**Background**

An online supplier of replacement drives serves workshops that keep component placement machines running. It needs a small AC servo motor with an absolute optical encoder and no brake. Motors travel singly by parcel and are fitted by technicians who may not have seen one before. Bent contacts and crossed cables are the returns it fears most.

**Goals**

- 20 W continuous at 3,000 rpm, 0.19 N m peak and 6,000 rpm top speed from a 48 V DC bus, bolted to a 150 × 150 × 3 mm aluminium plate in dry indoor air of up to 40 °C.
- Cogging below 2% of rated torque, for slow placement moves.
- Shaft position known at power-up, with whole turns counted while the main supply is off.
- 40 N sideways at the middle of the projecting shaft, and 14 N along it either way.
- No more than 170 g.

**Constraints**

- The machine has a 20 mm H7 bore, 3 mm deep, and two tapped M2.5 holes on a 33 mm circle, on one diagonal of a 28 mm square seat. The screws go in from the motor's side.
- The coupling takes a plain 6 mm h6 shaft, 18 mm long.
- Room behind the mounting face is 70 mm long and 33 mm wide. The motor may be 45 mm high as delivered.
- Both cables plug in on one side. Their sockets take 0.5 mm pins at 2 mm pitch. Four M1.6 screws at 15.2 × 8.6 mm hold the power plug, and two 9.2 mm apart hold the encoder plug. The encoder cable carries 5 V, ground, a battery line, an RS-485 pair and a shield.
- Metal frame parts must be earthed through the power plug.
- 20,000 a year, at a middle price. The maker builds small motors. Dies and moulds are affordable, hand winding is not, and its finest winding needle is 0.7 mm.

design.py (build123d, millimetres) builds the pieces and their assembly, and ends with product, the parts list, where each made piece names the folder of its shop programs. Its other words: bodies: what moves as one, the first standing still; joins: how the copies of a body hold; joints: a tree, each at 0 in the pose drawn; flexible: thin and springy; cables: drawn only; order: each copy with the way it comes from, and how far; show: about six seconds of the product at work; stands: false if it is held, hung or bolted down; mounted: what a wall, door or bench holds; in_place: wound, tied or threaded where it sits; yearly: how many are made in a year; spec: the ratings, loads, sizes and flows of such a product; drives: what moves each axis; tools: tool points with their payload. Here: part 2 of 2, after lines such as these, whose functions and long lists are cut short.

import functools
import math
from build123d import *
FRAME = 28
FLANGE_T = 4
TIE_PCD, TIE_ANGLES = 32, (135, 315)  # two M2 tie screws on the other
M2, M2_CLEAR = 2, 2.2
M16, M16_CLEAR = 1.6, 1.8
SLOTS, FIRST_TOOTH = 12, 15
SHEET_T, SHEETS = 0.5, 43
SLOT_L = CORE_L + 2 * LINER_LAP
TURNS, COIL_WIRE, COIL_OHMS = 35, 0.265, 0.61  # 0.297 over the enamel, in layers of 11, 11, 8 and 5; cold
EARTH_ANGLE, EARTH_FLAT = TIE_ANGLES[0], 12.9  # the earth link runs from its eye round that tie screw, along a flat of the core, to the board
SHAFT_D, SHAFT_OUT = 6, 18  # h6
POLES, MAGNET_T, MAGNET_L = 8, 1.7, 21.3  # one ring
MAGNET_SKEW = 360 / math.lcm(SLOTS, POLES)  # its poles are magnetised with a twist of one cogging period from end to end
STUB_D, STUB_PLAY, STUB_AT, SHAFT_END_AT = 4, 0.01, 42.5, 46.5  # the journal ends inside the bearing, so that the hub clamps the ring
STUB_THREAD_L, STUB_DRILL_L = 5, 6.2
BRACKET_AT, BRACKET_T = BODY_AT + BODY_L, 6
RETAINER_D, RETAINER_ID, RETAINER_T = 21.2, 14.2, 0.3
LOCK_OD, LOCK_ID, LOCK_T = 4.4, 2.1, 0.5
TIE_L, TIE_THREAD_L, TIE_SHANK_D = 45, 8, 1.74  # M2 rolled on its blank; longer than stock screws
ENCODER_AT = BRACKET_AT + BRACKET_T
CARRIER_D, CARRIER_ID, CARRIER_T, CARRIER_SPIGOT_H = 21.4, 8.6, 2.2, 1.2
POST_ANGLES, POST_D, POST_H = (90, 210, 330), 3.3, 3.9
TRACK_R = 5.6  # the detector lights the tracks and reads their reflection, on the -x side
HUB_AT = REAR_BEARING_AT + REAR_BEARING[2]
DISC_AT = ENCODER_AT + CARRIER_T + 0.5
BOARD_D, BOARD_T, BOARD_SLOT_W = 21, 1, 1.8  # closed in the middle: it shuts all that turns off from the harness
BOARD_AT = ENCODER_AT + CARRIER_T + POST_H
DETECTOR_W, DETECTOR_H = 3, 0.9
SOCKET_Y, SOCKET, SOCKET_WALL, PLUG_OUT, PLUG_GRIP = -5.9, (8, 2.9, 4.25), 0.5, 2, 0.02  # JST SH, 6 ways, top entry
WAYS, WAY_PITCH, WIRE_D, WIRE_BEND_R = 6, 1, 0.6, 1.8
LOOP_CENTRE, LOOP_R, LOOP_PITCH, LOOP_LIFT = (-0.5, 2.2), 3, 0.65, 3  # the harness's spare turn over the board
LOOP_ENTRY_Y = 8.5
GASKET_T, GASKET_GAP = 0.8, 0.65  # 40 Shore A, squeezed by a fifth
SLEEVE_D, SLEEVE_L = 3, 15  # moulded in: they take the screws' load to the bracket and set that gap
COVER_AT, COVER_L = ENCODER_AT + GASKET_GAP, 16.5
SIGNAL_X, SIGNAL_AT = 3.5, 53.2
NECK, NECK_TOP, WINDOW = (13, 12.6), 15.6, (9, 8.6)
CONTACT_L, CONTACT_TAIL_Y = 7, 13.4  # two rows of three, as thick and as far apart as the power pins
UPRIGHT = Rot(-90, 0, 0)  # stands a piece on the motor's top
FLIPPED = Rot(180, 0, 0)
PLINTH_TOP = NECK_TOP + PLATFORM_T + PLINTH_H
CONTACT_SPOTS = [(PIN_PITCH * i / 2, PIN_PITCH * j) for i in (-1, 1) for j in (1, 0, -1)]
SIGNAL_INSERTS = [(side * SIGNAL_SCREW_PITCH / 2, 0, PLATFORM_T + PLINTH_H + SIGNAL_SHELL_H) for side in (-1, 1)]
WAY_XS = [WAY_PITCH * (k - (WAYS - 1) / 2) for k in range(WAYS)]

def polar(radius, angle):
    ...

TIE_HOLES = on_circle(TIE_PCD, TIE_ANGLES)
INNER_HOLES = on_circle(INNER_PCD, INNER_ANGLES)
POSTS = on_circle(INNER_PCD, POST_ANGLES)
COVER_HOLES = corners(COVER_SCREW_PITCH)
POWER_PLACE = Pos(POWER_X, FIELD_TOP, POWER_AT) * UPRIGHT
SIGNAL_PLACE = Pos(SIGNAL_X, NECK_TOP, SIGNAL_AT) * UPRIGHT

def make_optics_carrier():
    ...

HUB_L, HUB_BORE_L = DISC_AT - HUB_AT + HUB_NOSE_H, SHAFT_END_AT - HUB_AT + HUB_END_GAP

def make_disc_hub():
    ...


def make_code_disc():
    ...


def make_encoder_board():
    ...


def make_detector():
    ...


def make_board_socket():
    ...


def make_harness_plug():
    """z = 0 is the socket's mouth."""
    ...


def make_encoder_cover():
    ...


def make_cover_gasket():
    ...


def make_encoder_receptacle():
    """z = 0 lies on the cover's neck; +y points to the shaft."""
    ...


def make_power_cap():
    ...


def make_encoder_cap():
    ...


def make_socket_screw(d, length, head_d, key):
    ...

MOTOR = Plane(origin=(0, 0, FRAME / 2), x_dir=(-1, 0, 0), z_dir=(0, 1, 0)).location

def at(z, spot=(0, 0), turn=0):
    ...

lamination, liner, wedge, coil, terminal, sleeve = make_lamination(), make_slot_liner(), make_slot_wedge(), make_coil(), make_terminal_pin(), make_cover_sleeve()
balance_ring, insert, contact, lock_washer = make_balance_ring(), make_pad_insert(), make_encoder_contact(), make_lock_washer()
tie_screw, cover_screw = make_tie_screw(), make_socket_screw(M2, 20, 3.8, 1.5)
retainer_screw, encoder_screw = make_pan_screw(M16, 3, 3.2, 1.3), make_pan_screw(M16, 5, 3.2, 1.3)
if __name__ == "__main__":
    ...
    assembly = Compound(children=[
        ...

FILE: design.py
        *[at(BRACKET_AT - RETAINER_T, hole) * FLIPPED * retainer_screw for hole in INNER_HOLES],  # Retainer screw
        *[at(ENCODER_AT, hole, angle) * lock_washer for hole, angle in zip(TIE_HOLES, TIE_ANGLES)],  # Lock washer
        *[at(ENCODER_AT + LOCK_T, hole) * tie_screw for hole in TIE_HOLES],  # Tie screw
        at(ENCODER_AT) * make_optics_carrier(),  # Optics carrier-1
        *[at(ENCODER_AT + CARRIER_T, hole) * encoder_screw for hole in INNER_HOLES],  # Carrier screw
        at(HUB_AT) * make_disc_hub(),  # Disc hub-1
        at(DISC_AT) * make_code_disc(),  # Code disc-1
        at(HUB_AT + HUB_L) * make_socket_screw(M2, 6, 3.8, 1.5),  # Hub screw-1
        at(BOARD_AT) * make_encoder_board(),  # Encoder board-1
        at(BOARD_AT - DETECTOR_H, (-TRACK_R, 0)) * make_detector(),  # Detector-1
        at(BOARD_AT + BOARD_T, (0, SOCKET_Y)) * make_board_socket(),  # Board socket-1
        at(BOARD_AT + BOARD_T + SOCKET[2], (0, SOCKET_Y)) * make_harness_plug(),  # Harness plug-1
        *[at(BOARD_AT + BOARD_T, post) * encoder_screw for post in POSTS],  # Board screw
        at(COVER_AT - (GASKET_T + GASKET_GAP) / 2) * make_cover_gasket(),  # Cover gasket-1
        at(COVER_AT) * make_encoder_cover(),  # Encoder cover-1
        *[at(ENCODER_AT, hole) * sleeve for hole in COVER_HOLES],  # Cover sleeve
        *[at(ENCODER_AT + SLEEVE_L, hole) * lock_washer for hole in COVER_HOLES],  # Cover washer
        *[at(ENCODER_AT + SLEEVE_L + LOCK_T, hole) * cover_screw for hole in COVER_HOLES],  # Cover screw
        MOTOR * SIGNAL_PLACE * make_encoder_receptacle(),  # Encoder receptacle-1
        *[MOTOR * SIGNAL_PLACE * Pos(*spot, CONTACT_TAIL_Y - NECK_TOP) * contact for spot in CONTACT_SPOTS],  # Encoder contact
        *[MOTOR * SIGNAL_PLACE * Pos(*spot) * insert for spot in SIGNAL_INSERTS],  # Plug insert
        MOTOR * POWER_PLACE * make_power_cap(),  # Power cap-1
        at(SIGNAL_AT, (SIGNAL_X, PLINTH_TOP)) * UPRIGHT * make_encoder_cap(),  # Encoder cap-1
    ])


def names(piece, count):
    return [f"{piece}-{k + 1}" for k in range(count)]


def point(x, y, z):
    """From the motor's frame to the product's."""
    return [-x, z, y + FRAME / 2]


def way(x, y, z):
    return [-x, z, y]


def put(copies, source, travel):
    return {"put": [copies] if isinstance(copies, str) else copies, "from": source, "travel": travel}


def tapped(d, pitch, spots, start, end):
    return [{"male": False, "d": d, "pitch": pitch, "from": [*spot, start], "to": [*spot, end]} for spot in spots]


def harness_wire(k, colour):
    """From a contact's tail into the plug, with a spare turn that lets the cover come off far enough to reach the plug."""
    low, mouth = BOARD_AT + BOARD_T + LOOP_LIFT, BOARD_AT + BOARD_T + SOCKET[2] + PLUG_OUT
    tail_x, tail_z = SIGNAL_X + CONTACT_SPOTS[k][0], SIGNAL_AT - CONTACT_SPOTS[k][1]
    high, quarters = mouth + WIRE_BEND_R, [polar(LOOP_R + k * LOOP_PITCH, -90 * n) for n in range(5)]
    return {"d": WIRE_D, "finish": f"{colour} plastic", "through": [
        ["frame", point(tail_x, CONTACT_TAIL_Y, tail_z), way(0, -1, 0)],
        ["frame", point(tail_x, LOOP_ENTRY_Y, (tail_z + 2 * low) / 3), way(0, -1, 0)],
        *[["frame", point(LOOP_CENTRE[0] + x, LOOP_CENTRE[1] + y, low + (high - low) * n / 4), way(*polar(1, -90 * (n + 1)), 0)] for n, (x, y) in enumerate(quarters)],
        ["frame", point(WAY_XS[k], SOCKET_Y + WIRE_BEND_R, high), way(0, -1, 0)],
        ["frame", point(WAY_XS[k], SOCKET_Y, mouth), way(0, 0, -1)]]}


FRONT, REAR, ABOVE, BELOW = way(0, 0, -1), way(0, 0, 1), way(0, 1, 0), way(0, -1, 0)
LAMINATIONS, COILS, LINERS, TERMINAL_PINS = names("Lamination", SHEETS), names("Coil", SLOTS), names("Slot liner", SLOTS), names("Terminal pin", 2 * SLOTS)
PINS, INSERTS, CONTACTS = names("Power pin", 4), names("Pad insert", 4), names("Encoder contact", WAYS)
WEDGES, PLUG_INSERTS, SLEEVES = names("Slot wedge", SLOTS), names("Plug insert", 2), names("Cover sleeve", 4)
LOCK_WASHER = {"bought": "spring lock washer M2, DIN 127 B, 2.1 x 4.4 x 0.5", "material": "zinc steel", "finish": "zinc steel", "grams": 0.04}
INSERT = {"bought": "INSERT M1.6x2.5", "finish": "nickel"}
GREY = "#55544f plastic"

product = {
    "name": "AC servo motor, 28 mm frame, 20 W, with absolute encoder",
    "yearly": 20000,
    "pieces": {
        "Front flange": {"folder": "front_flange", "material": "aluminium A380", "finish": "aluminium", "threads": tapped(M2, 0.4, TIE_HOLES, 0, FLANGE_T)},
        "Body": {"folder": "body", "material": "bakelite", "finish": GREY},
        "Lamination": {"folder": "lamination", "material": "electrical steel M400-50A", "finish": "steel"},
        # Liners and coils are bought as film and wire on reels, and take their shape on the maker's inserting and winding machines
        "Slot liner": {"bought": "polyester and aramid slot insulation 0.15, class F", "material": "PET", "finish": "white plastic", "grams": 0.058},
        "Insulator": {"folder": "insulator", "material": "PPS-GF40", "finish": "#d9cfa8 plastic"},
        "Terminal insulator": {"folder": "terminal_insulator", "material": "PPS-GF40", "finish": "#d9cfa8 plastic"},
        "Terminal pin": {"bought": "tinned bobbin terminal pin 0.5 x 4.7", "material": "phosphor bronze", "finish": "tin", "grams": 0.008},
        "Coil": {"bought": f"solderable enamelled copper winding wire {COIL_WIRE}, class F, {TURNS} turns, {COIL_OHMS} ohm", "material": "copper", "finish": "copper", "grams": 1},
        "Slot wedge": {"bought": f"epoxy-glass slot wedge strip 0.8 x 4.4, class F, cut to {SLOT_L}", "material": "FR4", "finish": "#b9b26a plastic", "grams": 0.15},
        "Winding board": {"folder": "winding_board", "material": "FR4", "finish": "green plastic"},
        "Earth link": {"folder": "earth_link", "material": "steel DC01", "finish": "tin"},
        "Power receptacle": {"folder": "power_receptacle", "material": "PPS-GF40", "finish": "black plastic"},
        "Power pin": {"folder": "power_pin", "material": "brass C260", "finish": "gold"},
        "Pad insert": INSERT,
        "Shaft": {"folder": "shaft", "material": "steel C45", "finish": "steel", "threads": tapped(M2, 0.4, [(0, 0)], SHAFT_END_AT, SHAFT_END_AT - STUB_THREAD_L)},
        "Magnet": {"bought": f"radial NdFeB ring magnet N40SH, 13 x 9.6 x {MAGNET_L}, epoxy coated, {POLES} poles skewed {MAGNET_SKEW:g} degrees", "material": "neodymium iron boron",
                   "finish": "black paint", "grams": 9.7},
        "Balance ring": {"folder": "balance_ring", "material": "brass C360", "finish": "brass"},
        "Shim": {"bought": "bearing shim ring 10 x 12.8 x 0.2", "material": "spring steel", "finish": "bright steel", "grams": 0.08},
        "Wave washer": {"bought": "wave spring washer for bearing 624, 12.6 x 10 x 0.2, 15 N", "material": "spring steel", "finish": "bright steel", "grams": 0.072, "flexible": True},
        "Front bearing inner ring": {"bought": "BEARING 686"},
        "Front bearing outer ring": {"bought": "BEARING 686"},
        "Rear bearing inner ring": {"bought": "BEARING 695"},
        "Rear bearing outer ring": {"bought": "BEARING 695"},
        "Rear bracket": {"folder": "rear_bracket", "material": "aluminium A380", "finish": "#2e2e33 paint",
                         "threads": tapped(M2, 0.4, COVER_HOLES, BRACKET_T, 0) + tapped(M16, 0.35, INNER_HOLES, BRACKET_T, 0)},
        "Bearing retainer": {"folder": "bearing_retainer", "material": "stainless spring steel 301", "finish": "stainless steel", "flexible": True},
        "Retainer screw": {"bought": "ISO7045 M1.6x3"},
        "Lock washer": LOCK_WASHER,
        "Tie screw": {"folder": "tie_screw", "material": "bolt steel 23MnB4", "finish": "zinc steel",
                      "threads": [{"male": True, "d": M2, "pitch": 0.4, "from": [0, 0, TIE_THREAD_L - TIE_L], "to": [0, 0, -TIE_L]}]},
        "Optics carrier": {"folder": "optics_carrier", "material": "zinc", "finish": "zinc", "threads": tapped(M16, 0.35, POSTS, CARRIER_T + POST_H, 0)},
        "Carrier screw": {"bought": "ISO7045 M1.6x5"},
        "Disc hub": {"folder": "disc_hub", "material": "aluminium 6061-T6", "finish": "aluminium"},
        "Code disc": {"bought": "reflective chrome-on-glass encoder code disc 13.6 x 5 x 0.7, nonius tracks 256/255/240", "material": "glass", "finish": "chrome", "grams": 0.24},
        "Hub screw": {"bought": "ISO4762 M2x6"},
        "Encoder board": {"folder": "encoder_board", "material": "FR4", "finish": "green plastic"},
        # Its point source throws the tracks' image back at twice their size and needs no lens. It works 1.3 to 2.3 from the disc and up to 0.4 off the tracks; fits and soldering use 0.2 of that
        "Detector": {"bought": "reflective nonius encoder sensor with built-in point light source, 3.3 V, optical DFN-10 3 x 3", "material": "epoxy", "finish": "black plastic", "grams": 0.02},
        "Board socket": {"bought": "JST SH socket BM06B-SRSS-TB, 6 ways, 1 A", "material": "PA6", "finish": "#e8e0c8 plastic", "grams": 0.12},
        "Harness plug": {"bought": "JST SH plug SHR-06V-S, 6 ways, 1 A", "material": "PA6", "finish": "white plastic", "grams": 0.08},
        "Board screw": {"bought": "ISO7045 M1.6x5"},
        "Cover gasket": {"folder": "cover_gasket", "material": "rubber NBR", "finish": "black rubber"},
        "Encoder cover": {"folder": "encoder_cover", "material": "PBT-GF30", "finish": GREY},
        "Cover sleeve": {"bought": "brass spacer sleeve M2 x 15, bore 2.2, outside 3", "material": "brass", "finish": "brass", "grams": 0.42},
        "Cover washer": LOCK_WASHER,
        "Cover screw": {"bought": "ISO4762 M2x20", "finish": "nickel"},
        "Encoder receptacle": {"folder": "encoder_receptacle", "material": "PBT-GF30", "finish": GREY},
        "Encoder contact": {"folder": "encoder_contact", "material": "phosphor bronze", "finish": "gold"},
        "Plug insert": INSERT,
        "Power cap": {"folder": "power_cap", "material": "TPE", "finish": "#1c1c20 plastic"},
        "Encoder cap": {"folder": "encoder_cap", "material": "TPE", "finish": "#1c1c20 plastic"},
    },
    "bodies": {
        "frame": ["Front flange-1"],
        "rotor": ["Shaft-1", "Magnet-1", *names("Balance ring", 2), "Front bearing inner ring-1", "Rear bearing inner ring-1",
                  "Disc hub-1", "Code disc-1", "Hub screw-1"],
    },
    # Retainer, carrier, hub and board screws go in with thread-locking compound, which is not listed as a join
    "joins": [
        *[[a, b, "glue"] for a, b in zip(LAMINATIONS, LAMINATIONS[1:])],  # bonding varnish on the strip, cured in the stack
        *[["Terminal insulator-1", pin, "overmould"] for pin in TERMINAL_PINS],
        *[[coil, "Terminal insulator-1", "tie"] for coil in COILS],
        *[[COILS[k // 2], pin, "solder"] for k, pin in enumerate(TERMINAL_PINS)],  # by a robot's iron, which also strips the solderable enamel
        *[[copy, "Winding board-1", "solder"] for copy in [*TERMINAL_PINS, *PINS, "Earth link-1"]],
        *[["Earth link-1", copy, "weld"] for copy in LAMINATIONS],  # one laser seam along the bare stack
        *[[pin, "Power receptacle-1", "glue"] for pin in PINS],  # sealed, so that no resin creeps up to the contacts
        *[["Body-1", copy, "overmould"] for copy in [*LAMINATIONS, *LINERS, *COILS, *WEDGES, "Insulator-1", "Terminal insulator-1", *TERMINAL_PINS, "Winding board-1", "Earth link-1",
                                                     "Power receptacle-1", *PINS, *INSERTS]],
        *[[copy, "Body-1", "glue"] for copy in ("Front flange-1", "Rear bracket-1")],  # a bead of flange sealant round each spigot, inside the tie screws and the earth link's eye
        *[[copy, "Shaft-1", "glue"] for copy in ["Magnet-1", *names("Balance ring", 2)]],  # heat-cured epoxy
        *[[copy, "Shaft-1", "press"] for copy in ("Front bearing inner ring-1", "Rear bearing inner ring-1")],
        ["Code disc-1", "Disc hub-1", "glue"],
        ["Detector-1", "Encoder board-1", "solder"],
        ["Board socket-1", "Encoder board-1", "solder"],
        ["Harness plug-1", "Board socket-1", "press"],  # the plug's friction lock
        *[["Encoder cover-1", copy, "overmould"] for copy in SLEEVES],
        *[["Encoder receptacle-1", copy, "overmould"] for copy in [*CONTACTS, *PLUG_INSERTS]],
        ["Encoder receptacle-1", "Encoder cover-1", "weld"],  # ultrasonic, at the shear bead
        ["Power cap-1", "Power receptacle-1", "press"],
        ["Encoder cap-1", "Encoder receptacle-1", "press"],
    ],
    "joints": [{"name": "shaft", "type": "hinge", "on": "frame", "moves": "rotor", "at": point(0, 0, 0), "axis": FRONT}],
    # 140 turns a phase give 0.065 N m an ampere with the magnet at 100 C, with a ripple of 2% each way: 1 A rated and 3 A peak, and 10 W of copper loss when hot.
    # 20 W at the rated 3,000 rpm, bolted to a 150 x 150 x 3 aluminium plate in air of 40 C; the top speed of 6,000 takes 43 V between lines.
    "drives": [{"joint": "shaft", "by": ["Coil-1", "Magnet-1"], "rated": 0.064, "peak": 0.19, "speed": 36000, "brake": False}],
    "tools": [{"on": "Shaft-1", "at": point(0, 0, -SHAFT_OUT / 2), "payload_kg": 4}],
    # Power: U, V, W from the amplifier's 48 V bus, through three 3 A pins to the winding board, which joins four coils a phase in series and the phases in star.
    #   The fourth pin is earth: board, earth link, the core that it is welded to, the flange that is drawn on to its eye, and through the tie screws the bracket.
    # Encoder: 5 V, 0.1 A at most, from the amplifier, with ground, one RS-485 pair, a 3.6 V back-up line and the cable's shield, through six contacts and the harness
    #   to the board's socket. The board makes 3.3 V from the higher of the two supplies, wakes the detector only in short pulses on the battery, and leads the shield to the carrier.
    # There is no brake or fan; fuses, current limit, stop circuit and dynamic braking are the amplifier's.
    "cables": [harness_wire(k, colour) for k, colour in enumerate(("green", "orange", "white", "blue", "black", "red"))],
    "order": [
        {"group": "core", "steps": [*[put(copy, REAR, 5) for copy in LAMINATIONS], put("Earth link-1", way(*polar(1, EARTH_ANGLE), 0), 5)]},
        put("@core", REAR, 5),
        put(LINERS, REAR, 25),
        put("Insulator-1", FRONT, 5),
        {"group": "terminals", "steps": [put(TERMINAL_PINS, REAR, 5), put("Terminal insulator-1", FRONT, 5)]},
        put("@terminals", REAR, 5),
        *[{"put": [coil], "in_place": "wound"} for coil in COILS],
        put(WEDGES, FRONT, 28),
        put("Winding board-1", REAR, 5),
        {"group": "power", "steps": [put("Power receptacle-1", ABOVE, 5), put(PINS, BELOW, 8)]},
        put("@power", FRONT, 35),
        put(INSERTS, ABOVE, 5),
        put("Body-1", REAR, 40),
        put("Front flange-1", FRONT, 8),
        put("Shim-1", REAR, 42),
        put("Wave washer-1", REAR, 42),
        {"group": "rotor", "steps": [
            put("Shaft-1", REAR, 5),
            put("Balance ring-1", FRONT, 30),
            put("Magnet-1", REAR, 40),
            put("Balance ring-2", REAR, 18),
            put(["Front bearing inner ring-1", "Front bearing outer ring-1"], FRONT, 25),
            {"group": "bracket", "steps": [
                put("Rear bracket-1", REAR, 5),
                put(["Rear bearing inner ring-1", "Rear bearing outer ring-1"], FRONT, 8),
                put("Bearing retainer-1", FRONT, 4),
                put(names("Retainer screw", 3), FRONT, 6)]},
            put("@bracket", REAR, 12)]},
        put("@rotor", REAR, 60),
        put(names("Lock washer", 2), REAR, 4),
        put(names("Tie screw", 2), REAR, 48),
        put("Optics carrier-1", REAR, 6),
        put(names("Carrier screw", 3), REAR, 9),
        put("Disc hub-1", REAR, 12),
        put("Hub screw-1", REAR, 8),
        put("Code disc-1", REAR, 5),
        {"group": "board", "steps": [put("Encoder board-1", REAR, 5), put("Detector-1", FRONT, 3), put("Board socket-1", REAR, 3)]},
        put("@board", REAR, 5),
        put(names("Board screw", 3), REAR, 10),
        put("Cover gasket-1", REAR, 12),
        put("Harness plug-1", REAR, 6),  # its wires are already soldered to the contacts, and the cover hangs beside it
        {"group": "cover", "steps": [
            put(SLEEVES, REAR, 5),
            put("Encoder cover-1", REAR, 18),
            {"group": "signal", "steps": [put([*CONTACTS, *PLUG_INSERTS], ABOVE, 5), put("Encoder receptacle-1", ABOVE, 10)]},
            put("@signal", ABOVE, 6)]},
        put("@cover", REAR, 16),
        put(names("Cover washer", 4), REAR, 5),
        put(names("Cover screw", 4), REAR, 23),
        put(["Power cap-1", "Encoder cap-1"], ABOVE, 8),
    ],
    "show": [{"move": {"shaft": 90}, "seconds": 1}, {"move": {"shaft": -180}, "seconds": 1.2}, {"move": {"shaft": 1440}, "seconds": 2.6, "steady": True},
             {"move": {"shaft": 0}, "seconds": 1.4}],
    "stands": False,
    "mounted": ["Front flange-1"],
    "spec": {
        "grams": 150,
        "volts": 48, "watts": 20,
        "mates": [["Front flange-1", "PCD 33"]],
        "loads": [{"on": "Shaft-1", "newtons": 40, "way": BELOW, "at": point(0, 0, -SHAFT_OUT / 2)},
                  {"on": "Shaft-1", "newtons": 14, "way": REAR, "at": point(0, 0, -SHAFT_OUT)},
                  {"joint": "shaft", "newton_metres": 0.19}],
    },
}
